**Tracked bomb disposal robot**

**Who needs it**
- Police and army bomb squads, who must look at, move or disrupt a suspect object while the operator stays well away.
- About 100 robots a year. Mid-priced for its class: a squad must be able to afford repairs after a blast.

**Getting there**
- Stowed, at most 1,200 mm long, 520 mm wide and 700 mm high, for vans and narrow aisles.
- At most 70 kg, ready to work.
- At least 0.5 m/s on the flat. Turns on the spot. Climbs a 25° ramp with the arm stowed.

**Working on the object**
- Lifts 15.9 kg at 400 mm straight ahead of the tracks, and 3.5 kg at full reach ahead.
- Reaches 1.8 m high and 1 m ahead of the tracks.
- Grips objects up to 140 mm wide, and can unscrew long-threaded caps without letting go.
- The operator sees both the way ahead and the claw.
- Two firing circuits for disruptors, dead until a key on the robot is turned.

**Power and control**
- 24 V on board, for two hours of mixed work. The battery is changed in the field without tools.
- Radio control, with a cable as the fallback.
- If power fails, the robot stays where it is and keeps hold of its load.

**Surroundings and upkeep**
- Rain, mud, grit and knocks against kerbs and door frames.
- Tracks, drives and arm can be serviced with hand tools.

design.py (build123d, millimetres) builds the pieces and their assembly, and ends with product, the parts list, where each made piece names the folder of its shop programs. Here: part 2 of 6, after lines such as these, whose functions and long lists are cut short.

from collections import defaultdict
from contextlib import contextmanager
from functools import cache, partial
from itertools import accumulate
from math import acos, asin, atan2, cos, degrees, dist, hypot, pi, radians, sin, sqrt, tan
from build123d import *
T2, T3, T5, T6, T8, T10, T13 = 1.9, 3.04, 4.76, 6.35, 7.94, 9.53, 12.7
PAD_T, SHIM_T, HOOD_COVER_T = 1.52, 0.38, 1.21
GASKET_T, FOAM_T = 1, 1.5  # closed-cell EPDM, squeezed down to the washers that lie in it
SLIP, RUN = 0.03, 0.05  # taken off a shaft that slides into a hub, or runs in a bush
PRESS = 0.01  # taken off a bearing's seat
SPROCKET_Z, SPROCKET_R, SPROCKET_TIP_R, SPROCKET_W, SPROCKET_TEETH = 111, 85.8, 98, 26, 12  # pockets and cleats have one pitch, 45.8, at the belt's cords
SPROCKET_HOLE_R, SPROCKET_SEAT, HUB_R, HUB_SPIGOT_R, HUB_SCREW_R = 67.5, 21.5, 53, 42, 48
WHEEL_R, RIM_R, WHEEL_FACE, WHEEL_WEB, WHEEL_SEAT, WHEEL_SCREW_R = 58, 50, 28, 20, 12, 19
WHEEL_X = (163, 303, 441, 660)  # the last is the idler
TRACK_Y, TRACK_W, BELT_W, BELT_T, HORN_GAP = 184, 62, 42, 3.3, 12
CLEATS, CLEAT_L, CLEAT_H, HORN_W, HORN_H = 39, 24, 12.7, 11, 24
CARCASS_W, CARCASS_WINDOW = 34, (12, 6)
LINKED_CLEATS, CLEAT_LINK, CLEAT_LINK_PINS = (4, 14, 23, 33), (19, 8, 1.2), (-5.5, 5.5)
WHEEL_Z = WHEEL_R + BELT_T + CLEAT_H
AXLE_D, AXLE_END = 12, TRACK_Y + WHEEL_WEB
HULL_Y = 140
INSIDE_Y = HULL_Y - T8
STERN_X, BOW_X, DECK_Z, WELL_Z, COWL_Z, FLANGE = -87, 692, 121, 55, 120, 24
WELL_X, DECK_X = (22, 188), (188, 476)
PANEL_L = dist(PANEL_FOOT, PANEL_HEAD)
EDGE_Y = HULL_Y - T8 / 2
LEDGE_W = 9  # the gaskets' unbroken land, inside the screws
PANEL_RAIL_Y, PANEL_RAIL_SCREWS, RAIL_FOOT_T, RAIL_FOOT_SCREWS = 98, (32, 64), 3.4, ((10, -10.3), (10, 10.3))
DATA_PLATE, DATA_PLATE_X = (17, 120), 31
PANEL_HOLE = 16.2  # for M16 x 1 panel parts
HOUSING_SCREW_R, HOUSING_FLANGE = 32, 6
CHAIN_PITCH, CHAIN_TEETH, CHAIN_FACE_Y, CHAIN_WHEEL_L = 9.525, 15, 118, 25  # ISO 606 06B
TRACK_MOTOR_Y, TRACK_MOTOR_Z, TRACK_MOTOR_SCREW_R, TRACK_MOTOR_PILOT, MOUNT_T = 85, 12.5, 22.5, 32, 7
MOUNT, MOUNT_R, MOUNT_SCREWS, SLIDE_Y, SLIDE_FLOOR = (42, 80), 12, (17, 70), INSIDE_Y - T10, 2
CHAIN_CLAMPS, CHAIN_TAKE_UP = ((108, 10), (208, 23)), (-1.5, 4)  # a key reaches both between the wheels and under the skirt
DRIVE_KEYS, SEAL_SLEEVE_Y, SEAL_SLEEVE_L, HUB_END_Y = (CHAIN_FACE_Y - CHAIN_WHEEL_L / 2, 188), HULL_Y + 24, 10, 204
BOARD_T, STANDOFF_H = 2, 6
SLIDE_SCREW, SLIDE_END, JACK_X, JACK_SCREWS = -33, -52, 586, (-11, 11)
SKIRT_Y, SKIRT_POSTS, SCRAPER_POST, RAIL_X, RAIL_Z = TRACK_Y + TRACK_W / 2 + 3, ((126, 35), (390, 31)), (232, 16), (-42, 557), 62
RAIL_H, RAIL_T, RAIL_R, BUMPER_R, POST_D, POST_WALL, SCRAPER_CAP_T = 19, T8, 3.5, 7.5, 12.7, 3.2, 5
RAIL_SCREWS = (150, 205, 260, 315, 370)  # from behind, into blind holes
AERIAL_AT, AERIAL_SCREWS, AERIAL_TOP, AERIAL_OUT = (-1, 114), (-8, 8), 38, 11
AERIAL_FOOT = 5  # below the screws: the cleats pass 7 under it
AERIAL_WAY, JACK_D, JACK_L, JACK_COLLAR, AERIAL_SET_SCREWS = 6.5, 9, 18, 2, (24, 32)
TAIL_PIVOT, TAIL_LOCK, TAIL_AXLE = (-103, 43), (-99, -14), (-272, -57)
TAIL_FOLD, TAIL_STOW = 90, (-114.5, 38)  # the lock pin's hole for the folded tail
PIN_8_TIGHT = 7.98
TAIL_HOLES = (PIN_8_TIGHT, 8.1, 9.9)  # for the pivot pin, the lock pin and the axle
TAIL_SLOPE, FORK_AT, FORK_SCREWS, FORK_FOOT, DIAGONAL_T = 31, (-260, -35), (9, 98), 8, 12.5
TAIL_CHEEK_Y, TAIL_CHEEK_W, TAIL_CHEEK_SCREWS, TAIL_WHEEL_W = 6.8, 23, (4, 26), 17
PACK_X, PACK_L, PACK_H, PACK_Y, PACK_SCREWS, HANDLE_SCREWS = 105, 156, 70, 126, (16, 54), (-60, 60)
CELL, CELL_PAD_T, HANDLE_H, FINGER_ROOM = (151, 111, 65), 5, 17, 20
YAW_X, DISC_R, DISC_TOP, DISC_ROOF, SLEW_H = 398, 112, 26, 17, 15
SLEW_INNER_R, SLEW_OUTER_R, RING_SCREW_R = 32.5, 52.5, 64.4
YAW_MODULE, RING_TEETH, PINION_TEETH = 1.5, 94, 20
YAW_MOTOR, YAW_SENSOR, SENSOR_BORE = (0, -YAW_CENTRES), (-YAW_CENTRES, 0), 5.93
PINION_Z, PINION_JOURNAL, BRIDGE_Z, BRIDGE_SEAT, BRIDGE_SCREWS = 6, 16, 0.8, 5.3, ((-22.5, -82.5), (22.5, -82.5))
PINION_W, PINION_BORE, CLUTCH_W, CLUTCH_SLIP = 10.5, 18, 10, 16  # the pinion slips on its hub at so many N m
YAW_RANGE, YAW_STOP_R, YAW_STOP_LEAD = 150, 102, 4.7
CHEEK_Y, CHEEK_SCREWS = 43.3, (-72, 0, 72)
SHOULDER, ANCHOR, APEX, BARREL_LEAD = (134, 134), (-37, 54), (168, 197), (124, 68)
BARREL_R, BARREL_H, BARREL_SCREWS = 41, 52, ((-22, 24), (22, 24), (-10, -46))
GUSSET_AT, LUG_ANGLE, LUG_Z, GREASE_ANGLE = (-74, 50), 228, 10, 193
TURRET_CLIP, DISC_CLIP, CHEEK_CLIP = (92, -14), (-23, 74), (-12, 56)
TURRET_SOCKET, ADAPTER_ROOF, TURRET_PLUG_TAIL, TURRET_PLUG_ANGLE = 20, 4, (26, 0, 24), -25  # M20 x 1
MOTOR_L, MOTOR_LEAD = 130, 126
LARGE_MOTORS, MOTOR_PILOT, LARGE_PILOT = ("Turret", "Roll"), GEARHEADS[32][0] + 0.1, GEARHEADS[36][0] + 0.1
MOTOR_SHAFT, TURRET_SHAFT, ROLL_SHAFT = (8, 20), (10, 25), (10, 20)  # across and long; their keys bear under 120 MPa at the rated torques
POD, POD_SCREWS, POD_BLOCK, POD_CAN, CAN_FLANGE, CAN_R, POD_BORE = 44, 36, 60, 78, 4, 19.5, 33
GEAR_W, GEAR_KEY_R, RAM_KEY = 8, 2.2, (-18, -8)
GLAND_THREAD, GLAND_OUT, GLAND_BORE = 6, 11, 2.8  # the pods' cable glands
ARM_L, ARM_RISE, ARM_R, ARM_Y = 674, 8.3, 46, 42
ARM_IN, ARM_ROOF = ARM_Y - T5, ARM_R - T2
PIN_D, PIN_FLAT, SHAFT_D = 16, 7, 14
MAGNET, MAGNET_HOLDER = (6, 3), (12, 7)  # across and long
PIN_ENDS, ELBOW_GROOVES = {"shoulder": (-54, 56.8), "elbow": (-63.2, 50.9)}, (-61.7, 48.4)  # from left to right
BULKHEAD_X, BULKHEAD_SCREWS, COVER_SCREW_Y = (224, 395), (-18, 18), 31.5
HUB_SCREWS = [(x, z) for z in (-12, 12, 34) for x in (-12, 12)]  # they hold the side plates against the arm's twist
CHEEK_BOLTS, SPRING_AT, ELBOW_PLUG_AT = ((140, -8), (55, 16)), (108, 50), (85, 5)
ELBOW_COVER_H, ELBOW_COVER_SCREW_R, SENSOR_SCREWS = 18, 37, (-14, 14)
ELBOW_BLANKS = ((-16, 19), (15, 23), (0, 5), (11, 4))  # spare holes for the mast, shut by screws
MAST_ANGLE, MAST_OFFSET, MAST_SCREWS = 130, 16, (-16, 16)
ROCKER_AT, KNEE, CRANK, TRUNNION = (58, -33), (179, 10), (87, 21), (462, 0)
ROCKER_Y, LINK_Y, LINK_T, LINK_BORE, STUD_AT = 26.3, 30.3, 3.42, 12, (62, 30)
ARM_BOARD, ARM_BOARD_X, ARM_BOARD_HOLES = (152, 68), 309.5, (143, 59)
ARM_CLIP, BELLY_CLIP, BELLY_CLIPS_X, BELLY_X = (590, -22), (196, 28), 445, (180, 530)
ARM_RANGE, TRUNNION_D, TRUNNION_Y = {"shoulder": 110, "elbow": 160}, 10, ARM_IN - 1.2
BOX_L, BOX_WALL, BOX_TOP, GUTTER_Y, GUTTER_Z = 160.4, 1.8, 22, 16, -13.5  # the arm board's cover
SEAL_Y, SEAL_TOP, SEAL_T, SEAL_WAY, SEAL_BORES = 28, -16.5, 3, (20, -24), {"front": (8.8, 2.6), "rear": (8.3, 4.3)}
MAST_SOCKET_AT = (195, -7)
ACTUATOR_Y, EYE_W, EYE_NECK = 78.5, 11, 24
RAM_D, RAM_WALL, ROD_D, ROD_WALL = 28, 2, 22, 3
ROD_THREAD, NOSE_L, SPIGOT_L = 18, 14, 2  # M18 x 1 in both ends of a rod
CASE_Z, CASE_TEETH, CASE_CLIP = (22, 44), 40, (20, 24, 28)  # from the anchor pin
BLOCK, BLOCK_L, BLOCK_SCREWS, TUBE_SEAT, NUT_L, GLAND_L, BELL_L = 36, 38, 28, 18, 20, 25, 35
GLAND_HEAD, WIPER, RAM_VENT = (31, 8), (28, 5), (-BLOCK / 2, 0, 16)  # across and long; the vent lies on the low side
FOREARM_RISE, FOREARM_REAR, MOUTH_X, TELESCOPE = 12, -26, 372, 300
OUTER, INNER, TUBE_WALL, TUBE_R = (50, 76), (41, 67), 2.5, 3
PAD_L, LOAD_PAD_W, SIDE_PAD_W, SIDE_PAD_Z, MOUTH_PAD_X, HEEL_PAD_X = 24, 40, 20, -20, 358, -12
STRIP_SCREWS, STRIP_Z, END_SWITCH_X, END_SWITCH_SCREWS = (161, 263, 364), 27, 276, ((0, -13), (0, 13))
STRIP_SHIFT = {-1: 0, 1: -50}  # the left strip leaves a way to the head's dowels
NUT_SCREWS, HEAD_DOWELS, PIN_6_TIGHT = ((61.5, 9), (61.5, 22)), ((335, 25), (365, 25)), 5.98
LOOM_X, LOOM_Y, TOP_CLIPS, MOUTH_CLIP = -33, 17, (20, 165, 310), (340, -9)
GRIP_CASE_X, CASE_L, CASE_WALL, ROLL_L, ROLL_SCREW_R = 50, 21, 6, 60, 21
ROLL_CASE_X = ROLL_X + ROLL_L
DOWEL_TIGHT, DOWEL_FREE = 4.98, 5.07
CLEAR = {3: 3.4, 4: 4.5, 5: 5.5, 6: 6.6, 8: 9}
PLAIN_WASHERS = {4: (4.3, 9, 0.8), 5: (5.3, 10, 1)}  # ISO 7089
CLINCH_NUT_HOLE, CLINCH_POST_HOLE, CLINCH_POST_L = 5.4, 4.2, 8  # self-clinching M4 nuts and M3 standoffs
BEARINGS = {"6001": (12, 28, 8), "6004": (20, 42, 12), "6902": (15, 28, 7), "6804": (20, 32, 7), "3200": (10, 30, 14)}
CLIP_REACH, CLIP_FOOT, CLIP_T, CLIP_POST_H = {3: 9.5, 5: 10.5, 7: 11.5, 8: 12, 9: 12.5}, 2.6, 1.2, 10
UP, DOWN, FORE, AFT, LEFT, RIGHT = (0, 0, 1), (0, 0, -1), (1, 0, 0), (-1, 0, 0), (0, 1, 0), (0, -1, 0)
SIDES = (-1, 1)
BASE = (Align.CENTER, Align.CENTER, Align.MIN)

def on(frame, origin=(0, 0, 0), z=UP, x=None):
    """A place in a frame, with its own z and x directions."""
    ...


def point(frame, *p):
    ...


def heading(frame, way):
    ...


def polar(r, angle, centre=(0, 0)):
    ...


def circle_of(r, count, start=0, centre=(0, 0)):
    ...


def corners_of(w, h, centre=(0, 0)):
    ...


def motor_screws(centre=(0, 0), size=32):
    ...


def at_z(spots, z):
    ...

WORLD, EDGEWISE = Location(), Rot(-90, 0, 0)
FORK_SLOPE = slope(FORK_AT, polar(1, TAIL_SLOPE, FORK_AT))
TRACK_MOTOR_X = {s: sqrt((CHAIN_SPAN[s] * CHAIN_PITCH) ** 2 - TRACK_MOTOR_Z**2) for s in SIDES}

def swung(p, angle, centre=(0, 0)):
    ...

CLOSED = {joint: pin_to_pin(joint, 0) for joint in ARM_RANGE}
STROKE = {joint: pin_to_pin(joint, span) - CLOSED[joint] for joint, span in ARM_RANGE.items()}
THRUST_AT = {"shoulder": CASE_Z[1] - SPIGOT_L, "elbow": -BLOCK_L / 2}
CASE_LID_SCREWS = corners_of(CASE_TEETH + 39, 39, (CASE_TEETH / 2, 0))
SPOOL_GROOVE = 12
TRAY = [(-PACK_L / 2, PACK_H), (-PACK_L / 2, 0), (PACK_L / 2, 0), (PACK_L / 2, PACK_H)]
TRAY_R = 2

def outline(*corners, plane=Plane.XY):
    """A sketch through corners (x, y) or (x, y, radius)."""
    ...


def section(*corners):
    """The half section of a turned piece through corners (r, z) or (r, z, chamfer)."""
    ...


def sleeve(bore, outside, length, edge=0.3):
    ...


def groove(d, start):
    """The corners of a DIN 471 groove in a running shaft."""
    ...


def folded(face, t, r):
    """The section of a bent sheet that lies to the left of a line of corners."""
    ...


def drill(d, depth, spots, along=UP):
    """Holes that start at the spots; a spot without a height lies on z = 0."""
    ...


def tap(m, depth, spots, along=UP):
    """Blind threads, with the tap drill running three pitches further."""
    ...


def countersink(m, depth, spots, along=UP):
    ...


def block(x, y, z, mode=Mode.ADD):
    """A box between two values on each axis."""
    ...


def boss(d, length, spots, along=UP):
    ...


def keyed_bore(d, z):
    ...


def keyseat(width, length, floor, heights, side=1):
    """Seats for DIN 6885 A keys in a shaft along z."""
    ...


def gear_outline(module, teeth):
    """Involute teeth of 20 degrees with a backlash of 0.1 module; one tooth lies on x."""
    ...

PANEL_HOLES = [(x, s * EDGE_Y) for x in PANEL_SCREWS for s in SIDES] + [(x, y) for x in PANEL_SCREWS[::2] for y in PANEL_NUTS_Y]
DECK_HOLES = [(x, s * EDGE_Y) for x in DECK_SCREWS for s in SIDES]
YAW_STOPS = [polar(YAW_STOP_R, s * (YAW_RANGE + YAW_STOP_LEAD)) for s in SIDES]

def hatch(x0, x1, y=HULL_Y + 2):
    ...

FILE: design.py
@cache
def make_data_plate():
    with BuildPart() as plate:
        with BuildSketch():
            RectangleRounded(*DATA_PLATE, 2)
        extrude(amount=HOOD_COVER_T)
    return plate.part


@cache
def make_panel_gasket():
    with BuildPart() as gasket:
        extrude(hatch(2, PANEL_L - 2, HULL_Y + 2.6), amount=FOAM_T)
        extrude(hatch(FLANGE, PANEL_L - FLANGE, INSIDE_Y - LEDGE_W), amount=FOAM_T, mode=Mode.SUBTRACT)
        drill(PLAIN_WASHERS[5][1], FOAM_T, PANEL_HOLES)
    return gasket.part


@cache
def make_panel_rail():
    with BuildPart() as rail:
        extrude(outline((2, -15, 4), (92, -12, 4), (92, 12, 4), (2, 15, 4)), amount=11)
        block((20, 92), (-15, 15), (7, 11), Mode.SUBTRACT)
        for s in SIDES:
            block((2, 92), (s * 6, s * 15), (RAIL_FOOT_T, 11), Mode.SUBTRACT)
        drill(CLEAR[3], RAIL_FOOT_T, RAIL_FOOT_SCREWS)
        drill(4, 7, [(x, 0) for x in PANEL_RAIL_SCREWS])
    return rail.part


@cache
def make_turret_deck():
    centre = (YAW_X, 0)
    with BuildPart() as deck:
        extrude(hatch(*DECK_X), amount=T8)
        drill(90, T8, [centre])
        drill(CLEAR[5], T8, DECK_HOLES)
        drill(5, T8, circle_of(SLEW_OUTER_R, 8, 22.5, centre) + [(YAW_X + x, y) for x, y in YAW_STOPS])
        drill(CLEAR[4], T8, circle_of(RING_SCREW_R, 4, 45, centre))
    return deck.part


@cache
def make_deck_gasket():
    with BuildPart() as gasket:
        extrude(hatch(*DECK_X, HULL_Y + 2.6), amount=FOAM_T)
        extrude(hatch(DECK_X[0] + FLANGE, DECK_X[1] - FLANGE, INSIDE_Y - LEDGE_W), amount=FOAM_T, mode=Mode.SUBTRACT)
        drill(PLAIN_WASHERS[5][1], FOAM_T, DECK_HOLES)
    return gasket.part


@cache
def make_aerial_block():
    with BuildPart() as base:
        extrude(outline((-13, 0), (13, 0), (13, 2 * AERIAL_OUT, 2), (-13, 2 * AERIAL_OUT, 2), plane=Plane.XY.offset(-AERIAL_FOOT)), amount=AERIAL_TOP + AERIAL_FOOT)
        drill(JACK_D, AERIAL_TOP + 3.5, [(0, AERIAL_OUT, AERIAL_TOP)], DOWN)
        drill(AERIAL_WAY, AERIAL_OUT, [(0, 0, 0)], LEFT)  # the lead's way into the hull
        drill(CLEAR[4], 2 * AERIAL_OUT, [(x, 0, 0) for x in AERIAL_SCREWS], LEFT)
        drill(4, 13, [(13, AERIAL_OUT, z) for z in AERIAL_SET_SCREWS], AFT)
    return base.part


@cache
def make_board(size, holes, pegs=()):
    with BuildPart() as board:
        with BuildSketch():
            Rectangle(*size)
        extrude(amount=BOARD_T)
        drill(3.2, BOARD_T, holes)
        if pegs:
            drill(1.8, BOARD_T, pegs)
    return board.part


# Battery pack

@cache
def make_battery_tray():
    with BuildPart() as tray:
        extrude(folded(TRAY, T2, TRAY_R), amount=PACK_Y + T13, both=True)
        drill(CLEAR[4], PACK_L, [(-PACK_L / 2, s * (PACK_Y + T13 / 2), z) for s in SIDES for z in PACK_SCREWS], FORE)
        with BuildSketch():
            with Locations(*[(0, s * (EDGE_Y + 5)) for s in SIDES]):
                SlotCenterToCenter(10, 6, rotation=90)
        extrude(amount=T2, mode=Mode.SUBTRACT)
    return tray.part


@cache
def make_battery_end():
    half, deep = PACK_L / 2 - T2, 15
    with BuildPart() as end:
        extrude(outline((-half, T2, 3), (half, T2, 3), (half, PACK_H), (-half, PACK_H)), amount=deep)
        with BuildSketch(Plane.XY.offset(2)):
            with Locations(*[(s * 30, 36) for s in SIDES]):
                RectangleRounded(50, 58, 7)
        extrude(amount=deep, mode=Mode.SUBTRACT)
        for s in SIDES:
            tap(4, 10, [(s * half, z, T13 / 2) for z in PACK_SCREWS], (-s, 0, 0))
        tap(4, 10, [(x, PACK_H, EDGE_Y - PACK_Y) for x in HANDLE_SCREWS], RIGHT)
        drill(7, PACK_H, [(0, PACK_H, EDGE_Y - PACK_Y)], RIGHT)
    return end.part


@cache
def make_battery_lid():
    with BuildPart() as lid:
        extrude(hatch(-PACK_L / 2, PACK_L / 2), amount=T2)
        drill(CLEAR[4], T2, [(x, s * EDGE_Y) for x in HANDLE_SCREWS for s in SIDES])
        drill(CLEAR[5], T2, [(0, s * EDGE_Y) for s in SIDES])
        drill(PANEL_HOLE, T2, [(0, 0)])
    return lid.part


@cache
def make_battery_handle():
    top = FINGER_ROOM + 5
    half = [(16, 0), (16, FINGER_ROOM, 4.5), (52, FINGER_ROOM, 4.5), (52, 0), (68, 0), (68, HANDLE_H, 3), (55, HANDLE_H, 1.6), (54, top, 3), (14, top, 3), (7, HANDLE_H, 4.5)]
    with BuildPart() as handle:  # two loops, each for two fingers
        extrude(outline(*half, *[(-c[0], *c[1:]) for c in half[::-1]]), amount=5.5, both=True)
        drill(CLEAR[4], HANDLE_H, [(x, 0) for x in HANDLE_SCREWS], LEFT)
        drill(CLEAR[5], HANDLE_H, [(0, 0)], LEFT)
    return handle.part


@cache
def make_battery_spacer():
    with BuildPart() as spacer:
        Box(140, 2 * (PACK_Y - CELL[1]), 6, align=BASE)
    return spacer.part


@cache
def make_battery_pad():
    with BuildPart() as pad:
        with BuildSketch():
            RectangleRounded(130, 30, 5)
        extrude(amount=CELL_PAD_T)
    return pad.part


# Track drives

MOUNT_DOWELS = [(0, s * MOUNT_SCREWS[1] / 2) for s in SIDES]


@cache
def make_motor_mount():
    high = SLIDE_Y - TRACK_MOTOR_Y
    with BuildPart() as mount:
        with BuildSketch():
            RectangleRounded(*MOUNT, MOUNT_R)
        extrude(amount=high)
        flank = [(-21, 32), (-13, 30), (13, 30), (21, 32)]  # the chain's way
        extrude(outline(*flank, *[(-x, -y) for x, y in flank], plane=Plane.XY.offset(MOUNT_T)), amount=high, mode=Mode.SUBTRACT)
        drill(TRACK_MOTOR_PILOT + SLIP, MOUNT_T, [(0, 0)])
        drill(CLEAR[5], MOUNT_T, circle_of(TRACK_MOTOR_SCREW_R, 4, 45))
        drill(4.7, 12, at_z(MOUNT_DOWELS, high), DOWN)
        drill(DOWEL_TIGHT, 10, at_z(MOUNT_DOWELS, high), DOWN)
        tap(4, 12, at_z(corners_of(*MOUNT_SCREWS), high), DOWN)
    return mount.part


@cache
def make_motor_slide(side):
    """Carries the mount, and a 6902 bearing that takes three quarters of the chain's pull off the gearbox."""
    (w, h), clamps = [size / 2 for size in MOUNT], [(x - TRACK_MOTOR_X[side], side * (TRACK_MOTOR_Z - z)) for x, z in CHAIN_CLAMPS]

    def half(s):
        x, z = clamps[s > 0]
        arm = [(s * w, -s * 18, 7), (x + s * 10, z - s * 10, 8), (x + s * 10, z + s * 10, 8), (s * w, s * 18, 7)]
        return [(s * w, -s * h, MOUNT_R), *(arm if s * x > w else []), (s * w, s * h, MOUNT_R)]

    with BuildPart() as slide:
        extrude(outline(*half(1), *half(-1)), amount=T10)
        drill(24, T10, [(0, 0)])
        drill(BEARINGS["6902"][1] - PRESS, T10, [(0, 0, SLIDE_FLOOR)])
        drill(8, T10, clamps)
        drill(5 + SLIP, T10, MOUNT_DOWELS)
        countersink(4, T10, at_z(corners_of(*MOUNT_SCREWS), T10), DOWN)
    return slide.part


@cache
def make_bearing_housing():
    with BuildPart() as housing:  # two 6004 bearings and a 25 x 40 x 7 seal
        revolve(section((21, 0, 0.5), (38, 0, 0.5), (38, HOUSING_FLANGE, 0.5), (26, HOUSING_FLANGE), (26, 33, 1), (20, 33, 0.5), (20, 26), (18, 26), (18, 24), (21, 24)))
        drill(CLEAR[5], HOUSING_FLANGE, circle_of(HOUSING_SCREW_R, 4, 45))
        drill(5 + SLIP, HOUSING_FLANGE, circle_of(HOUSING_SCREW_R, 2))
    return housing.part


@cache
def make_drive_shaft():
    start, end, seat = CHAIN_FACE_Y - CHAIN_WHEEL_L + 0.3, HUB_END_Y - 0.3, 10 - SLIP / 2
    with BuildPart() as shaft:
        revolve(section((0, start), (seat, start, 0.6), (seat, CHAIN_FACE_Y), (13, CHAIN_FACE_Y, 0.3), (13, HULL_Y, 0.3), (10, HULL_Y), (10, SEAL_SLEEVE_Y - 0.5), (seat, SEAL_SLEEVE_Y), (seat, end, 0.6), (0, end)))
        keyseat(6, 20, 6.5, DRIVE_KEYS)
        tap(8, 17, [(0, 0, start)])
        tap(8, 17, [(0, 0, end)], DOWN)
    return shaft.part


@cache
def make_sprocket_hub():
    inner, outer = TRACK_Y - HORN_GAP / 2, TRACK_Y + HORN_GAP / 2
    spigot = HUB_SPIGOT_R - 0.1
    with BuildPart() as hub:
        revolve(section((10, inner - 4), (spigot, inner - 4, 0.6), (spigot, inner), (HUB_R, inner, 0.4), (HUB_R, outer, 0.4),
                        (spigot, outer), (spigot, outer + 4, 0.6), (18, outer + 4), (18, HUB_END_Y, 0.6), (10, HUB_END_Y)))
        keyed_bore(20, (inner - 4, HUB_END_Y))
        drill(4, HORN_GAP, at_z(circle_of(HUB_SCREW_R, 12, 15), inner))
        drill(20, HORN_GAP + 8, at_z(circle_of(29.5, 6, 30), inner - 4))
    return hub.part


@cache
def make_sprocket_half():
    tooth = BELT_W / 2 + 1 - HORN_GAP / 2
    with BuildPart() as half:
        revolve(section((HUB_SPIGOT_R, 0, 1.2), (SPROCKET_R, 0, 1.5), (SPROCKET_R, tooth), (SPROCKET_TIP_R, tooth, 1), (SPROCKET_TIP_R, SPROCKET_W, 1), (84, SPROCKET_W),
                        (HUB_R + 0.3, SPROCKET_W - 2), (HUB_R + 0.3, SPROCKET_SEAT), (HUB_SPIGOT_R, SPROCKET_SEAT)))
        with BuildSketch(Plane.XY.offset(tooth)):  # pockets for the ends of the cleats
            with PolarLocations(SPROCKET_R + 0.02, SPROCKET_TEETH):
                add(outline((0, -12.7, 4.5), (15, -18), (15, 18), (0, 12.7, 4.5)))
        extrude(amount=SPROCKET_W, mode=Mode.SUBTRACT)
        drill(20, SPROCKET_W, circle_of(SPROCKET_HOLE_R, SPROCKET_TEETH))
        drill(CLEAR[4], SPROCKET_W, circle_of(HUB_SCREW_R, 6, 15))
    return half.part


@cache
def make_hub_cover():
    with BuildPart() as cover:
        Cylinder(HUB_R, T3, align=BASE)
        drill(CLEAR[4], T3, circle_of(HUB_SCREW_R, 6, 15))
    return cover.part


def track_line(offset=0):
    """The belt's inner face, or a line outside it: from under the sprocket forward, round the idler and back."""
    wheels = [((0, SPROCKET_Z), SPROCKET_R + offset), ((WHEEL_X[0], WHEEL_Z), WHEEL_R + offset), ((WHEEL_X[-1], WHEEL_Z), WHEEL_R + offset)]
    pairs = list(zip(wheels, wheels[1:] + wheels[:1]))
    normals = [degrees(atan2(b[1] - a[1], b[0] - a[0]) - acos((ra - rb) / dist(a, b))) for (a, ra), (b, rb) in pairs]
    edges = []
    for ((a, ra), (b, rb)), here, then in zip(pairs, normals, normals[1:] + normals[:1]):
        edges.append(Edge.make_line(polar(ra, here, a), polar(rb, here, b)))
        edges.append(Edge.make_three_point_arc(*[polar(rb, here + part * ((then - here) % 360), b) for part in (0, 0.5, 1)]))
    return edges


def belt_outline():
    return Face(Wire(track_line(BELT_T)), [Wire(track_line())])


def cleat_places():
    """Evenly spaced along the cords, in the middle of the belt; x points outward."""
    edges, places = track_line(BELT_T / 2), []
    pitch = sum(e.length for e in edges) / CLEATS
    for k in range(CLEATS):
        run = k * pitch
        for edge in edges:
            if run <= edge.length:
                way = edge % (run / edge.length)
                places.append(Location(edge @ (run / edge.length), degrees(atan2(way.Y, way.X)) - 90))
                break
            run -= edge.length
    return places


def cleat_link_seats():
    """In both ends of the cleats at which the four lengths of the moulding meet; their seams are left off."""
    places = cleat_places()
    return [on(places[k], (CLEAT_H / 2, 0, s * (TRACK_W / 2 - CLEAT_LINK[2])), (0, 0, s)) for k in LINKED_CLEATS for s in SIDES]


@cache
def make_track_carcass():
    with BuildPart() as carcass:  # punched, so that each cleat is one with its horn
        extrude(Pos(0, 0, -CARCASS_W / 2) * belt_outline(), amount=CARCASS_W, dir=UP)
        with Locations(*cleat_places()):
            Box(2 * BELT_T, *CARCASS_WINDOW, mode=Mode.SUBTRACT)
    return carcass.part


@cache
def make_track():
    inner, high, half, places, seats = -BELT_T / 2, BELT_T / 2 + CLEAT_H, CLEAT_L / 2, cleat_places(), cleat_link_seats()
    flank = [(inner + 0.1, half - 2.4, 3), (inner + 5, half), (high, half, 5)]
    tread = [corner for y in (-3, 3) for corner in ((high, y - 1.2), (high - 1, y), (high, y + 1.2))]
    with BuildPart() as track:
        with BuildSketch(Plane.XY.offset(-TRACK_W / 2)):
            with Locations(*places):
                add(outline(*[(x, -y, *r) for x, y, *r in flank], *tread, *flank[::-1]))
        extrude(amount=TRACK_W)
        with BuildSketch(*seats):
            SlotOverall(*CLEAT_LINK[:2], rotation=90)
        extrude(amount=CLEAT_LINK[2], mode=Mode.SUBTRACT)
        with Locations(*[seat * Pos(0, y, -10) for seat in seats for y in CLEAT_LINK_PINS]):
            Cylinder(1.75, 10, align=BASE, mode=Mode.SUBTRACT)
        with BuildSketch(Plane.XY.offset(-HORN_W / 2)):  # guide horns
            with Locations(*places):
                Polygon((inner - HORN_H, -7), (inner + 1, -10), (inner + 1, 10), (inner - HORN_H, 7), align=None)
        extrude(amount=HORN_W)
        extrude(Pos(0, 0, -BELT_W / 2) * belt_outline(), amount=BELT_W, dir=UP)
        add(make_track_carcass(), mode=Mode.SUBTRACT)
    return track.part


@cache
def make_axle():
    with BuildPart() as axle:
        Cylinder(AXLE_D / 2, 2 * AXLE_END - 1)
        for s in SIDES:
            tap(6, 13, [(0, 0, s * (AXLE_END - 0.5))], (0, 0, -s))
    return axle.part


@cache
def make_spacer(bore, outside, length):
    with BuildPart() as spacer:
        revolve(sleeve(bore, outside, length))
    return spacer.part


@cache
def make_wheel_disc():
    rim, seat = RIM_R - RUN, (28 - PRESS) / 2
    with BuildPart() as disc:  # seat for a 6001 bearing
        revolve(section((12, 0), (24, 0, 0.5), (24, HORN_GAP / 2), (rim, HORN_GAP / 2, 0.5), (rim, WHEEL_FACE, 0.5), (46.5, WHEEL_FACE), (42, WHEEL_WEB),
                        (seat, WHEEL_WEB, 0.4), (seat, WHEEL_SEAT), (12, WHEEL_SEAT)))
        revolve(section((24, HORN_GAP / 2), (46.5, HORN_GAP / 2), (46.5, WHEEL_WEB - 5), (24, WHEEL_WEB - 5)), mode=Mode.SUBTRACT)
        drill(17, WHEEL_FACE, circle_of(33, 9, 10))
        drill(CLEAR[4], WHEEL_WEB, circle_of(WHEEL_SCREW_R, 3, 90))
        drill(4, WHEEL_WEB, circle_of(WHEEL_SCREW_R, 3, -90))
    return disc.part


@cache
def make_tyre():
    half = (WHEEL_FACE - HORN_GAP / 2) / 2
    with BuildPart() as tyre:
        revolve(section((RIM_R, -half), (WHEEL_R, -half, 1.8), (WHEEL_R, half, 1.8), (RIM_R, half)))
    return tyre.part


@cache
def make_wheel_cap():
    with BuildPart() as cap:
        revolve(section((12, 0), (23.5, 0, 0.3), (23.5, 4, 0.6), (14.5, 4), (14.5, 8, 1), (0, 8), (0, 6), (12, 6)))
        drill(CLEAR[4], 4, circle_of(WHEEL_SCREW_R, 3, 90))
    return cap.part


@cache
def make_tension_slide():
    with BuildPart() as slide:
        extrude(outline((SLIDE_END, -15, 2), (22, -15, 8), (22, 15, 8), (SLIDE_END, 15, 2)), amount=T8)
        with BuildSketch():
            with Locations((SLIDE_SCREW, 0)):
                SlotCenterToCenter(12, CLEAR[6])
        extrude(amount=T8, mode=Mode.SUBTRACT)
        drill(AXLE_D + 0.1, T8, [(0, 0)])
    return slide.part


@cache
def make_jack_block():
    with BuildPart() as jack:
        Box(12, 34, 12, align=BASE)
        drill(CLEAR[5], 12, [(0, y) for y in JACK_SCREWS])
        drill(6, 12, [(-6, 0, 6)], FORE)
    return jack.part


@cache
def make_skirt(side):
    (rear, _), (front, _) = SKIRT_POSTS
    with BuildPart() as skirt:
        extrude(outline((rear - 22, 70, 2), (rear - 20, 19, 16), (rear + 16, 19, 12), (rear + 24, 33, 4), (246, 33, 4), (268, 46, 4), (front - 24, 46, 4),
                        (front - 12, 17, 10), (front + 24, 17, 14), (front + 28, 56, 4), (front - 10, 70, 20)), amount=T3)
        with BuildSketch():
            with Locations((174, 45), (210, 45)):
                SlotCenterToCenter(14, 9, rotation=-35)
        extrude(amount=T3, mode=Mode.SUBTRACT)
        drill(CLEAR[6], T3, SKIRT_POSTS)
        countersink(3, T3, [(x, RAIL_Z, T3 * (side > 0)) for x in RAIL_SCREWS], (0, 0, -side))
    return skirt.part


@cache
def make_side_rail():
    with BuildPart() as rail:
        with BuildSketch(Plane.YZ.offset(RAIL_X[0])):
            RectangleRounded(RAIL_T, RAIL_H, RAIL_R)
        extrude(amount=RAIL_X[1] - RAIL_X[0])
        for x, way in zip(RAIL_X, (FORE, AFT)):
            tap(3, 9, [(x, 0, 0)], way)
        tap(3, 4.5, [(x, -RAIL_T / 2, 0) for x in RAIL_SCREWS], LEFT)
    return rail.part


@cache
def make_rail_bumper(length):
    with BuildPart() as bumper:
        with BuildSketch():
            with Locations((0, 0.25)):
                RectangleRounded(RAIL_H + 3, RAIL_T + 0.5, 3.5)
        extrude(amount=length)
        half = RAIL_H / 2 + 1.6
        extrude(outline((-half, 0), (half, 0), (half, length, BUMPER_R), (-half, length, BUMPER_R), plane=Plane.XZ), amount=RAIL_T, both=True, mode=Mode.INTERSECT)
        drill(CLEAR[3], length, [(0, 0)])
        drill(5.8, length, [(0, 0, 5)])
    return bumper.part


# Tail

def on_diagonal(run, rise):
    return tuple(point(FORK_SLOPE, run, 0, rise))[::2]


@cache
def make_tail_frame():
    px, pz = TAIL_PIVOT
    heel = pz + STERN_X - px  # meets the stern when the tail is folded up
    crest = polar((heel - FORK_AT[1]) / sin(radians(TAIL_SLOPE)) - 22, TAIL_SLOPE, FORK_AT)
    with BuildPart() as frame:
        extrude(outline((-286, -73, 12), (-56, -75, 6), (-56, -48, 3), (-90, -24, 4), (-90, heel, 12.5), (px - 9, heel, 1), (*crest, 4), (*polar(-30, TAIL_SLOPE, FORK_AT), 12)), amount=T13)
        extrude(outline((-227, -42, 4), (-108, -44, 4), (-108, 26, 4), (*on_diagonal(157, -DIAGONAL_T), 4), (*on_diagonal(31, -DIAGONAL_T), 4)), amount=T13, mode=Mode.SUBTRACT)
        drill(21, T13, [(-236 + 27.5 * k, -59) for k in range(7)])
        for d, spot in zip(TAIL_HOLES, (TAIL_PIVOT, TAIL_LOCK, TAIL_AXLE)):
            drill(d, T13, [spot])
        drill(TAIL_HOLES[1], T13, [swung(TAIL_STOW, TAIL_FOLD, TAIL_PIVOT)])
        lower, upper = [point(EDGEWISE * FORK_SLOPE, x, -T13 / 2, 0) for x in FORK_SCREWS]
        tap(4, 8, [lower], heading(EDGEWISE * FORK_SLOPE, DOWN))
        drill(CLEAR[4], DIAGONAL_T, [upper], heading(EDGEWISE * FORK_SLOPE, DOWN))
    return frame.part


@cache
def make_tether_fork():
    foot = on_diagonal
    with BuildPart() as fork:
        extrude(outline(foot(0, 0), foot(106, 0), (*foot(106, FORK_FOOT), 1), (*foot(70, FORK_FOOT), 4), (-247, 9, 2), (-247, 29, 3), (-281, 29, 2), (-281, 23, 2), (-254, 23, 2),
                        (-254, 9, 2), (-282, 9, 2), (-282, 2, 2), (-232, 1, 2), (*foot(37, FORK_FOOT), 2), (*foot(0, FORK_FOOT), 1)), amount=T8)
        drill(CLEAR[4], FORK_FOOT, [point(EDGEWISE * FORK_SLOPE, x, -T8 / 2, 0) for x in FORK_SCREWS], heading(EDGEWISE * FORK_SLOPE, UP))
    return fork.part


@cache
def make_tail_cheek():
    with BuildPart() as cheek:
        extrude(outline((STERN_X, -26, 3), (STERN_X, 60, 15), (-121.5, 60, 16), (-121.5, 32, 12), (-110, 20, 8), (-110, -26, 8)), amount=TAIL_CHEEK_W)
        drill(8.1, TAIL_CHEEK_W, [TAIL_PIVOT, TAIL_LOCK, TAIL_STOW])
        tap(6, 15, [(STERN_X, z, TAIL_CHEEK_W / 2) for z in TAIL_CHEEK_SCREWS], AFT)
    return cheek.part


TAIL_AXLE_END = T13 / 2 + TAIL_WHEEL_W - 3.4


@cache
def make_tail_axle():
    with BuildPart() as axle:
        revolve(section((0, -TAIL_AXLE_END), (4.97, -TAIL_AXLE_END, 0.5), (4.97, TAIL_AXLE_END, 0.5), (0, TAIL_AXLE_END)))
        for s in SIDES:
            tap(5, 11, [(0, 0, s * TAIL_AXLE_END)], (0, 0, -s))
    return axle.part


@cache
def make_tail_wheel():
    w = TAIL_WHEEL_W
    with BuildPart() as wheel:
        revolve(section((5.05, 0), (22, 0, 2), (22, w, 2), (16, w), (14.5, w - 1.5), (9, w - 1.5), (9, w - 4), (5.05, w - 4)))
    return wheel.part


# Gears and motor pods

@cache
def make_gear(teeth):
    with BuildPart() as gear:
        extrude(gear_outline(1, teeth), amount=GEAR_W, dir=UP)
        keyed_bore(8, (0, GEAR_W))
    return gear.part


@cache
def make_roll_pinion():
    hub = ROLL_GEAR_X - ROLL_CASE_X - 3
    with BuildPart() as pinion:
        extrude(gear_outline(1, CASE_TEETH), amount=GEAR_W, dir=UP)
        revolve(section((0, -hub), (9, -hub, 0.5), (9, 0), (0, 0)))
        keyed_bore(ROLL_SHAFT[0], (-hub, GEAR_W))
    return pinion.part


@cache
def make_turret_pinion():
    with BuildPart() as pinion:
        extrude(gear_outline(YAW_MODULE, PINION_TEETH), amount=PINION_W, dir=UP)
        drill(PINION_BORE, PINION_W, [(0, 0)])
    return pinion.part


@cache
def make_pinion_hub():
    r, collar, end = (PINION_JOURNAL - RUN) / 2, DISC_TOP - PINION_Z - PINION_W - 3, PINION_W + PINION_Z - 1
    with BuildPart() as hub:  # drives the pinion through a tolerance ring; its end runs in the bridge
        revolve(section((0, -collar), (9.6, -collar, 0.5), (9.6, 0), (r, 0), (r, end, 0.4), (0, end)))
        keyed_bore(TURRET_SHAFT[0], (-collar, end))
    return hub.part


@cache
def make_pinion_bridge():
    """The pinion's outboard bearing."""
    half = [(28, -74.5, 2), (28, -90, 3), (12, -96, 3)]
    with BuildPart() as bridge:
        extrude(outline(*half, *[(-x, y, r) for x, y, r in half[::-1]], plane=Plane.XY.offset(BRIDGE_Z)), amount=DISC_ROOF - BRIDGE_Z)
        block((-17.5, 17.5), (-97, -74), (PINION_Z - 0.3, DISC_ROOF), Mode.SUBTRACT)
        drill(PINION_JOURNAL, DISC_ROOF, [YAW_MOTOR])
        drill(CLEAR[4], DISC_ROOF, BRIDGE_SCREWS)
        drill(8, BRIDGE_SEAT, BRIDGE_SCREWS)
    return bridge.part


@cache
def make_sensor_pinion():
    with BuildPart() as pinion:
        extrude(gear_outline(YAW_MODULE, PINION_TEETH), amount=GEAR_W, dir=UP)
        drill(SENSOR_BORE, GEAR_W, [(0, 0)])
    return pinion.part


@cache
def make_ring_gear():
    with BuildPart() as gear:
        extrude(gear_outline(YAW_MODULE, RING_TEETH), amount=SLEW_H - 0.5, dir=UP)
        revolve(section((0, 0), (61.1, 0), (60.1, 1), (60.1, SLEW_H), (0, SLEW_H)), mode=Mode.SUBTRACT)
        drill(4, SLEW_H, circle_of(RING_SCREW_R, 4, 45))
    return gear.part


@cache
def make_motor_block():
    with BuildPart() as pod:
        with BuildSketch():
            RectangleRounded(POD, POD, 3)
            Circle(POD_BORE / 2 + 2, mode=Mode.SUBTRACT)
        extrude(amount=POD_BLOCK)
        drill(CLEAR[4], POD_BLOCK, corners_of(POD_SCREWS, POD_SCREWS))
        drill(3, POD / 4, [(0, POD / 2, POD_BLOCK / 2)], RIGHT)  # for the breather
    return pod.part


@cache
def make_motor_can():
    with BuildPart() as can:
        with BuildSketch():
            RectangleRounded(POD, POD, 3)
        extrude(amount=CAN_FLANGE)
        revolve(section((0, 0), (CAN_R, 0), (CAN_R, POD_CAN, 1.5), (0, POD_CAN)))
        drill(POD_BORE, POD_CAN - 3, [(0, 0)])
        drill(CLEAR[4], CAN_FLANGE, corners_of(POD_SCREWS, POD_SCREWS))
        drill(GLAND_THREAD, CAN_R, [(CAN_R, 0, MOTOR_LEAD - POD_BLOCK)], AFT)
    return can.part


# Turret

CHEEK_HOLES = [(x, s * (CHEEK_Y + T10 / 2)) for x in CHEEK_SCREWS for s in SIDES]

@cache
def make_turret_disc():
    with BuildPart() as disc:
        revolve(section((22, DISC_ROOF, 0.5), (DISC_R - 5, DISC_ROOF), (DISC_R - 5, 3, 0.5), (DISC_R, 3, 0.5), (DISC_R, DISC_TOP, 1), (22, DISC_TOP)))
        drill(CLEAR[5], DISC_TOP, circle_of(SLEW_INNER_R, 8, 22.5))
        drill(LARGE_PILOT, DISC_TOP, [YAW_MOTOR])
        drill(PIN_8_TIGHT, DISC_TOP, [(YAW_STOP_R, 0)])  # stop pin
        countersink(3, DISC_TOP, at_z(motor_screws(YAW_MOTOR, 36), DISC_ROOF))
        drill(10.1, DISC_TOP, [YAW_SENSOR])
        drill(4, DISC_TOP, at_z([*corners_of(POD_SCREWS, POD_SCREWS, YAW_MOTOR), *BRIDGE_SCREWS, TURRET_CLIP, DISC_CLIP], DISC_ROOF))
        countersink(5, DISC_TOP, at_z(CHEEK_HOLES, DISC_ROOF))
        drill(4, 6, [(*polar(DISC_R, LUG_ANGLE), LUG_Z)], polar(-1, LUG_ANGLE))
        drill(3, 6, [(*polar(DISC_R, GREASE_ANGLE), LUG_Z)], polar(-1, GREASE_ANGLE))  # to grease the teeth
    return disc.part


@cache
def make_slew_adapter():
    """With its socket, it closes the bore of the slew bearing."""
    hole = TURRET_SOCKET / 2 + 0.1
    with BuildPart() as adapter:
        revolve(section((17, 11, 2), (27.45, 11, 0.5), (27.45, SLEW_H), (39, SLEW_H), (39, DISC_ROOF), (21.95, DISC_ROOF), (21.95, DISC_TOP, 0.5),
                        (hole, DISC_TOP), (hole, DISC_TOP - ADAPTER_ROOF), (17, DISC_TOP - ADAPTER_ROOF)))
        drill(CLEAR[5], DISC_TOP, circle_of(SLEW_INNER_R, 8, 22.5))
    return adapter.part


@cache
def make_turret_cheek():
    with BuildPart() as cheek:
        extrude(outline((-98, DISC_TOP, 2), (104, DISC_TOP, 6), (150, 48, 10), (178, 130, 40), (184, 230, 14), (80, 152, 200), (-16, 90, 200), (-92, 58, 6)), amount=T10)
        extrude(outline((8, 48, 8), (96, 48, 8), (96, 92, 8), (72, 118, 8), (8, 78, 8)), amount=T10, mode=Mode.SUBTRACT)
        drill(PIN_D + 2, T10, [SHOULDER])
        drill(SHAFT_D, T10, [ANCHOR])
        drill(12, T10, [BARREL_LEAD])
        drill(5, T10, [APEX])
        drill(4, T10, [*[(SHOULDER[0] + x, SHOULDER[1] + z) for x, z in BARREL_SCREWS], GUSSET_AT])
        drill(4, T10, [CHEEK_CLIP])
        drill(3, T10, [(SHOULDER[0] + x, SHOULDER[1]) for x in SENSOR_SCREWS])
        tap(5, 13, [(x, DISC_TOP, T10 / 2) for x in CHEEK_SCREWS], LEFT)
    return cheek.part


@cache
def make_cheek_gusset():
    with BuildPart() as gusset:
        Box(26, 20, 32, align=BASE)
        drill(CLEAR[4], 20, [(0, -10, GUSSET_AT[1] - DISC_TOP)], LEFT)
    return gusset.part


@cache
def make_index_lug():
    with BuildPart() as lug:
        with BuildSketch():
            RectangleRounded(17, 14, 3)
        extrude(amount=T5)
        countersink(4, T5, [(0, 0, T5)], DOWN)
    return lug.part


def barrel_outline(inset):
    with BuildSketch() as sketch:
        Circle(BARREL_R - inset)
        add(outline((-36 + inset, 0), (-32 + inset, -85 + inset, 8 - inset), (14 - inset, -85 + inset, 8 - inset), (34 - inset, 0)))
    return sketch.sketch


@cache
def make_shoulder_barrel():
    with BuildPart() as barrel:
        extrude(barrel_outline(0), amount=BARREL_H)
        fillet(barrel.edges().group_by(Axis.Z)[-1], 3)
        revolve(section((0, BARREL_H - 1), (20, BARREL_H - 1), (20, BARREL_H + 7, 1.5), (14, BARREL_H + 7), (13, BARREL_H + 3), (0, BARREL_H + 3)))
        extrude(barrel_outline(3), amount=BARREL_H - 3, mode=Mode.SUBTRACT)
        boss(12, BARREL_H - 1, BARREL_SCREWS)
        drill(CLEAR[4], BARREL_H, BARREL_SCREWS)
        drill(8, BARREL_H, at_z(BARREL_SCREWS, 42))
    return barrel.part


@cache
def make_main_pin(joint):
    (left, right), r = PIN_ENDS[joint], (PIN_D - RUN) / 2
    grooves = [corner for z in ELBOW_GROOVES for corner in groove(PIN_D, z)] if joint == "elbow" else []
    with BuildPart() as pin:
        revolve(section((0, left), (r, left, 0.3), *grooves, (r, right, 0.3), (0, right)))
        block((PIN_FLAT, PIN_D), (-PIN_D, PIN_D), (-5, 5), Mode.SUBTRACT)  # for the set screw
        drill(MAGNET_HOLDER[0] + 0.1, MAGNET_HOLDER[1], [(0, 0, right)], DOWN)
    return pin.part


@cache
def make_magnet_holder():
    """Keeps an angle sensor's magnet 3 clear of the steel pin."""
    d, length = MAGNET_HOLDER
    with BuildPart() as holder:
        revolve(section((0, -length), (d / 2, -length, 0.5), (d / 2, 0), (0, 0)))
        drill(MAGNET[0] + 0.1, MAGNET[1], [(0, 0)], DOWN)
    return holder.part


SHAFT_R, COLLAR_END, SHAFT_END = (SHAFT_D - RUN) / 2, ACTUATOR_Y - EYE_W / 2 - 1.1, ACTUATOR_Y + EYE_W / 2 + 0.3
EYE_JOURNAL = [(10, COLLAR_END, 0.4), (SHAFT_R, COLLAR_END), (SHAFT_R, SHAFT_END, 0.6), (0, SHAFT_END)]


@cache
def make_eye_shaft(back, face):
    """Passes through plates from back to face, and carries an eye of the shoulder actuator."""
    with BuildPart() as shaft:
        revolve(section((0, back), (SHAFT_R, back, 0.6), (SHAFT_R, face), (10, face, 0.4), *EYE_JOURNAL))
        tap(6, 13, [(0, 0, back)])
        tap(6, 13, [(0, 0, SHAFT_END)], DOWN)
    return shaft.part


@cache
def make_spring_spool():
    with BuildPart() as spool:
        revolve(section((CLEAR[5] / 2, 0), (8, 0, 0.3), (8, SPOOL_GROOVE - 2, 0.3), (5, SPOOL_GROOVE - 2), (5, SPOOL_GROOVE + 2), (CLEAR[5] / 2, SPOOL_GROOVE + 2)))
    return spool.part


# Lower arm

def cheek_bolts(side):
    return [*(CHEEK_BOLTS if side < 0 else CHEEK_BOLTS[:1]), SPRING_AT]


def elbow_outline():
    with BuildSketch() as sketch:
        Circle(ARM_R)
        add(outline((0, -ARM_R), (180, -ARM_R), (113, 73, 10), polar(ARM_R, 103)))
    return sketch.sketch


@cache
def make_arm_side(side):
    outside, inward = (T5, DOWN) if side < 0 else (0, UP)
    with BuildPart() as plate:
        with BuildSketch():
            with Locations((ARM_L / 2, 0)):
                SlotCenterToCenter(ARM_L, 2 * ARM_R)
            add(elbow_outline())
        extrude(amount=T5)
        drill(PIN_D + 2, T5, [(0, 0)])
        drill(PIN_D + 0.5, T5, [(ARM_L, 0)])
        drill(SHAFT_D, T5, [ROCKER_AT])
        drill(TRUNNION_D + 2, T5, [TRUNNION])
        drill(CLEAR[4], T5, [(x, z) for x in BULKHEAD_X for z in BULKHEAD_SCREWS])
        countersink(6, T5, [(ARM_L + x, z, outside) for x, z in HUB_SCREWS], inward)
        drill(5, T5, cheek_bolts(side))
        if side < 0:
            drill(4, T5, [ARM_CLIP])
            drill(12, T5, [ELBOW_PLUG_AT])
        else:
            drill(SHAFT_D, T5, [STUD_AT])
    return plate.part


@cache
def make_elbow_cheek(side):
    with BuildPart() as cheek:
        extrude(elbow_outline(), amount=T5)
        drill(PIN_D + 2, T5, [(0, 0)])
        countersink(5, T5, [(*ROCKER_AT, T5 * (side < 0))], (0, 0, side))
        drill(CLEAR[5], T5, cheek_bolts(side))
        if side < 0:
            drill(8, T5, [ELBOW_PLUG_AT])
            drill(4, T5, circle_of(ELBOW_COVER_SCREW_R, 3, MAST_ANGLE + 90))
            drill(3, T5, [(x, 0) for x in SENSOR_SCREWS])
        else:
            drill(SHAFT_D, T5, [STUD_AT])
    return cheek.part


@cache
def make_stud_lever():
    """Passes the overhung pull of the shoulder actuator to the elbow pin, and so to both sides of the arm."""
    with BuildPart() as lever:
        with BuildSketch():
            SlotCenterPoint((STUD_AT[0] / 2, STUD_AT[1] / 2), STUD_AT, 40)
        extrude(amount=T13)
        drill(PIN_D + 2, T13, [(0, 0)])
        drill(SHAFT_D, T13, [STUD_AT])
    return lever.part


MAST_HOLES = [swung((x, MAST_OFFSET), MAST_ANGLE) for x in MAST_SCREWS]


@cache
def make_elbow_cover():
    with BuildPart() as cover:
        revolve(section((31, 0), (43, 0, 0.4), (43, ELBOW_COVER_H, 1.5), (0, ELBOW_COVER_H), (0, 12), (31, 12)))
        drill(CLEAR[4], ELBOW_COVER_H, circle_of(ELBOW_COVER_SCREW_R, 3, MAST_ANGLE + 90))
        drill(4, ELBOW_COVER_H, MAST_HOLES)
        drill(3, ELBOW_COVER_H, ELBOW_BLANKS)
        drill(CLEAR[5], 14, [(43, 0, 5)], AFT)
    return cover.part


@cache
def make_mast_bracket():
    with BuildPart() as bracket:
        extrude(outline((-34, 0), (58, 0, 3), (58, 22, 8), (30, 22, 6), (22, 12, 6), (-34, 12, 6)), amount=8, both=True)
        drill(CLEAR[4], 12, [(x, 0) for x in MAST_SCREWS], LEFT)
        drill(CLEAR[8], 16, [(46, 11, -8)])
    return bracket.part


@cache
def make_bulkhead():
    fork = OUTER[0] / 2 + 1
    with BuildPart() as bulkhead:
        extrude(outline((-ARM_IN, -ARM_ROOF), (ARM_IN, -ARM_ROOF), (ARM_IN, ARM_ROOF), (fork, ARM_ROOF), (fork, -34, 4), (-fork, -34, 4), (-fork, ARM_ROOF), (-ARM_IN, ARM_ROOF)), amount=T10 / 2, both=True)
        for s in SIDES:
            drill(4, 13, [(s * ARM_IN, z) for z in BULKHEAD_SCREWS], (-s, 0, 0))
            tap(4, 10, [(y * COVER_SCREW_Y, s * ARM_ROOF) for y in SIDES], (0, -s, 0))
    return bulkhead.part


@cache
def make_shoulder_hub():
    with BuildPart() as hub:
        extrude(outline((-19, -19, 8), (19, -19, 8), (19, 38, 4), (12, ARM_ROOF, 2), (-19, ARM_ROOF)), amount=ARM_IN, both=True)
        drill(PIN_D, 2 * ARM_IN, [(0, 0, -ARM_IN)])
        drill(6, 19, [(19, 0, 0)], AFT)
        for s in SIDES:
            tap(6, 13, at_z(HUB_SCREWS, s * ARM_IN), (0, 0, -s))
            tap(4, 10, [(0, ARM_ROOF, s * COVER_SCREW_Y)], RIGHT)
    return hub.part


@cache
def make_arm_top():
    y, fork, rear = ARM_IN - 0.2, OUTER[0] / 2 + 1, BULKHEAD_X[0] - 7
    with BuildPart() as top:  # the elbow actuator rises through its slot
        extrude(outline((rear, -y, 2), (ARM_L + 10, -y, 2), (ARM_L + 10, y, 2), (rear, y, 2), (rear, fork, 2), (246, fork, 4), (260, 16, 4), (392, 16, 12), (392, -16, 12),
                        (260, -16, 4), (246, -fork, 4), (rear, -fork, 2)), amount=T2)
        drill(CLEAR[4], T2, [(x, s * COVER_SCREW_Y) for x in (*BULKHEAD_X, ARM_L) for s in SIDES])
    return top.part


@cache
def make_arm_belly():
    with BuildPart() as belly:
        extrude(hatch(*BELLY_X, ARM_IN - 0.2), amount=T2)
        drill(CLEAR[4], T2, [BELLY_CLIP, *[(BELLY_CLIPS_X, s * COVER_SCREW_Y) for s in SIDES]])
        drill(CLEAR[4], T2, [(x, s * COVER_SCREW_Y) for x in BULKHEAD_X for s in SIDES])
        drill(CLINCH_POST_HOLE, T2, corners_of(*ARM_BOARD_HOLES, (ARM_BOARD_X, 0)))
        drill(PANEL_HOLE, T2, [MAST_SOCKET_AT])
    return belly.part


BOX_RIM = GASKET_T - ARM_ROOF


def saddle(inset):
    y, top = ARM_IN - 0.1 - inset, BOX_TOP - inset
    half = [(y, BOX_RIM), (y, top, 3 - inset), (GUTTER_Y + inset, top, 3 - inset), (GUTTER_Y + inset, GUTTER_Z - inset, 12 + inset)]
    return outline(*half, *[(-c[0], *c[1:]) for c in half[::-1]], plane=Plane.YZ)


@cache
def make_board_cover():
    """Shuts the arm board in, with the belly as its lid; the elbow actuator lies in its gutter."""
    with BuildPart() as cover:
        extrude(saddle(0), amount=BOX_L / 2, both=True)
        extrude(saddle(BOX_WALL), amount=BOX_L / 2 - SEAL_T, both=True, mode=Mode.SUBTRACT)
        block((-BOX_L, BOX_L), (-SEAL_Y, SEAL_Y), (BOX_RIM, SEAL_TOP), Mode.SUBTRACT)
    return cover.part


@cache
def make_loom_seal(end):
    """The looms are pressed in through its slits."""
    y, z = SEAL_WAY
    with BuildPart() as seal:
        block((-SEAL_Y, SEAL_Y), (BOX_RIM, SEAL_TOP), (0, SEAL_T))
        for s, bore in zip(SIDES, SEAL_BORES[end]):
            drill(bore, SEAL_T, [(s * y, z)])
            block((s * y - 0.3, s * y + 0.3), (BOX_RIM, z), (0, SEAL_T), Mode.SUBTRACT)
    return seal.part


@cache
def make_cover_gasket():
    with BuildPart() as gasket:
        Box(BOX_L, 2 * ARM_IN - 0.4, FOAM_T, align=BASE)
        drill(5.3, FOAM_T, corners_of(*ARM_BOARD_HOLES))
    return gasket.part


@cache
def make_knee_lever(length):
    """A rocker or link, with bushed eyes: the knee pin at the origin, its other pivot along x."""
    with BuildPart() as lever:
        with BuildSketch():
            with Locations((length / 2, 0)):
                SlotCenterToCenter(length, LINK_BORE + 11)
        extrude(amount=LINK_T)
        drill(LINK_BORE + 2, LINK_T, [(0, 0), (length, 0)])
    return lever.part


LINK_PIN_R, LINK_CLIP_Y, ROCKER_CLIP_Y = (LINK_BORE - RUN) / 2, LINK_Y + LINK_T + 0.2, ROCKER_Y - 1.3
LINK_PIN_END = [*groove(LINK_BORE, LINK_CLIP_Y), (LINK_PIN_R, LINK_CLIP_Y + 2.3, 0.3), (0, LINK_CLIP_Y + 2.3)]


@cache
def make_knee_pin():
    half = [(SHAFT_R, ROCKER_Y - 0.1, 0.3), (LINK_PIN_R, ROCKER_Y - 0.1), *LINK_PIN_END]
    with BuildPart() as pin:
        revolve(section(*half, *[(c[0], -c[1], *c[2:]) for c in half[::-1]]))
    return pin.part


@cache
def make_rocker_stud():
    tip, collar, end = ROCKER_CLIP_Y - 1.2, ROCKER_Y + LINK_T + 0.2, ARM_Y - 0.5
    with BuildPart() as stud:
        revolve(section((0, tip), (LINK_PIN_R, tip, 0.3), *groove(LINK_BORE, ROCKER_CLIP_Y), (LINK_PIN_R, collar), (10, collar, 0.4), (10, ARM_IN, 0.4), (SHAFT_R, ARM_IN),
                        (SHAFT_R, end, 0.6), (0, end)))
        drill(5, end, [(0, 0)])
    return stud.part


@cache
def make_crank_pin():
    """Pressed through the outer tube and its crank plate from inside."""
    inside, outside, tight = OUTER[0] / 2 - TUBE_WALL, OUTER[0] / 2 + T5, (LINK_BORE + 0.05) / 2
    with BuildPart() as pin:
        revolve(section((0, inside - 1.2), (7.5, inside - 1.2, 0.3), (7.5, inside), (tight, inside), (tight, outside - 0.5), (LINK_PIN_R, outside), *LINK_PIN_END))
    return pin.part


# Linear actuators

@cache
def make_thrust_block(width=BLOCK):
    with BuildPart() as thrust:  # its 3200 bearing stands proud, and pilots the gear case or bell
        with BuildSketch(Plane.XY.offset(SPIGOT_L)):
            RectangleRounded(BLOCK, width, 3)
        extrude(amount=BLOCK_L - SPIGOT_L)
        drill(22, BLOCK_L, [(0, 0)])
        drill(30 - PRESS, 14, [(0, 0)])
        drill(RAM_D + 0.2, BLOCK_L, [(0, 0, TUBE_SEAT)])
        drill(CLEAR[4], BLOCK_L, corners_of(BLOCK_SCREWS, BLOCK_SCREWS))
        tap(3, 3.5, [RAM_VENT], FORE)
        drill(2.5, BLOCK / 2, [RAM_VENT], FORE)
        for s in SIDES if width > BLOCK else ():  # trunnion pins
            drill(TRUNNION_D - 0.02, 14, [(0, s * width / 2, BLOCK_L / 2)], (0, -s, 0))
    return thrust.part


def tube_length(joint):
    return round(NUT_L + STROKE[joint] + GLAND_L + 0.1, 1)


def rod_length(joint):
    return CLOSED[joint] - THRUST_AT[joint] - TUBE_SEAT - NUT_L - EYE_NECK


@cache
def make_actuator_tube(joint):
    with BuildPart() as tube:
        Cylinder(RAM_D / 2, tube_length(joint), align=BASE)
        Hole(RAM_D / 2 - RAM_WALL)
    return tube.part


@cache
def make_actuator_rod(joint):
    with BuildPart() as rod:
        Cylinder(ROD_D / 2, rod_length(joint), align=BASE)
        Hole(ROD_D / 2 - ROD_WALL)
        tap(ROD_THREAD, 17, [(0, 0)])
        tap(ROD_THREAD, 17, [(0, 0, rod_length(joint))], DOWN)
    return rod.part


@cache
def make_rod_gland():
    bore, seat = ROD_D / 2 + 0.1, RAM_D / 2 - RAM_WALL - RUN
    (head, top), (wiper, deep) = GLAND_HEAD, WIPER
    with BuildPart() as gland:
        revolve(section((bore, -GLAND_L), (seat, -GLAND_L, 0.3), (seat, 0), (head / 2, 0), (head / 2, top, 0.3), (wiper / 2, top, 0.3), (wiper / 2, top - deep), (bore, top - deep)))
    return gland.part


@cache
def make_rod_eye():
    r = ROD_THREAD / 2
    with BuildPart() as eye:
        revolve(section((0, -EYE_NECK - NOSE_L), (r, -EYE_NECK - NOSE_L, 1), (r, -EYE_NECK - 3), (r - 1, -EYE_NECK - 3), (r - 1, -EYE_NECK), (12, -EYE_NECK, 1), (12, 12, 4), (0, 12)))
        for s in SIDES:
            block((-12, 12), (s * EYE_W / 2, s * 12), (-13, 12), Mode.SUBTRACT)
        drill(SHAFT_D + 2, EYE_W, [(0, -EYE_W / 2, 0)], LEFT)
    return eye.part


def case_outline(z):
    return outline((-24, -24, 5), (CASE_TEETH + 24, -24, 5), (CASE_TEETH + 24, 24, 5), (-24, 24, 5), plane=Plane.XY.offset(z))


@cache
def make_actuator_case():
    (back, front), motor = CASE_Z, (CASE_TEETH, 0)
    with BuildPart() as case:
        extrude(case_outline(back), amount=front - back)
        drill(44.6, front - back - CASE_WALL, at_z([(0, 0), motor], back))
        drill(24, front, [(0, 0)])
        drill(30 + SLIP, SPIGOT_L, [(0, 0, front)], DOWN)
        drill(MOTOR_PILOT, front, [motor])
        drill(CLEAR[3], front, motor_screws(motor))
        drill(4, CASE_WALL, at_z(corners_of(BLOCK_SCREWS, BLOCK_SCREWS), front), DOWN)
        tap(4, 7.5, at_z(corners_of(POD_SCREWS, POD_SCREWS, motor), front), DOWN)
        tap(3, 7, at_z(CASE_LID_SCREWS, back))
        tap(4, 7, [CASE_CLIP], RIGHT)
    return case.part


@cache
def make_actuator_foot():
    back = CASE_Z[0] - CASE_WALL
    with BuildPart() as foot:
        extrude(case_outline(back), amount=CASE_WALL)
        block((-13, 13), (-EYE_W / 2, EYE_W / 2), (-13, back))
        drill(SHAFT_D + 2, EYE_W, [(0, -EYE_W / 2, 0)], LEFT)
        drill(CLEAR[3], CASE_WALL, at_z(CASE_LID_SCREWS, back))
    return foot.part


@cache
def make_coupling_bell():
    with BuildPart() as bell:  # pilots on the thrust bearing, and in the motor's hole in the plate
        with BuildSketch(Plane.XY.offset(-SPIGOT_L)):
            RectangleRounded(BLOCK, BLOCK, 3)
        extrude(amount=BELL_L + SPIGOT_L)
        boss(MOTOR_PILOT - SLIP, SPIGOT_L, [(0, 0, BELL_L)])
        drill(30 + SLIP, SPIGOT_L, [(0, 0)], DOWN)
        drill(25, BELL_L - 3, [(0, 0)])
        drill(12, BELL_L + SPIGOT_L, [(0, 0)])
        drill(CLEAR[4], BELL_L + SPIGOT_L, at_z(corners_of(BLOCK_SCREWS, BLOCK_SCREWS), -SPIGOT_L))
    return bell.part


@cache
def make_bell_plate():
    with BuildPart() as plate:
        with BuildSketch():
            RectangleRounded(BLOCK, BLOCK, 3)
        extrude(amount=T5)
        drill(MOTOR_PILOT, T5, [(0, 0)])
        drill(4, T5, corners_of(BLOCK_SCREWS, BLOCK_SCREWS))
        countersink(3, T5, at_z(motor_screws(), T5), DOWN)
    return plate.part


@cache
def make_coupling():
    with BuildPart() as coupling:
        revolve(sleeve(8, 16, 24, 0.5))
        keyed_bore(8, (0, 24))
    return coupling.part


# Forearm

def box_tube(size):
    with BuildSketch(Plane.YZ.offset(FOREARM_REAR)) as sketch:
        RectangleRounded(*size, TUBE_R)
        RectangleRounded(size[0] - 2 * TUBE_WALL, size[1] - 2 * TUBE_WALL, TUBE_R - TUBE_WALL, mode=Mode.SUBTRACT)
    return sketch.sketch


@cache
def make_outer_tube():
    (wide, high), y = OUTER, OUTER[0] / 2
    with BuildPart() as tube:
        extrude(box_tube(OUTER), amount=MOUTH_X - FOREARM_REAR)
        drill(PIN_D + 0.5, wide, [(0, -y, 0)], LEFT)
        drill(10, wide, [(MOUTH_PAD_X, -y, SIDE_PAD_Z)], LEFT)
        drill(10, high, [(MOUTH_PAD_X, 0, -high / 2)])
        for s in SIDES:
            countersink(3, TUBE_WALL, [(x + STRIP_SHIFT[s], s * y, STRIP_Z) for x in STRIP_SCREWS], (0, -s, 0))
        drill(7, TUBE_WALL, [(x, y, z) for x, z in HEAD_DOWELS], RIGHT)
        drill(LINK_BORE, wide, [(CRANK[0], -y, CRANK[1])], LEFT)
        drill(12.5, TUBE_WALL, [(END_SWITCH_X, -y, 0)], LEFT)
        drill(4, TUBE_WALL, [(END_SWITCH_X + x, -y, z) for x, z in END_SWITCH_SCREWS], LEFT)
        drill(4, TUBE_WALL, [(MOUTH_CLIP[0], y, MOUTH_CLIP[1])], RIGHT)
        drill(4, TUBE_WALL, [(x, LOOM_Y - CLIP_REACH[8], high / 2) for x in TOP_CLIPS], DOWN)
    return tube.part
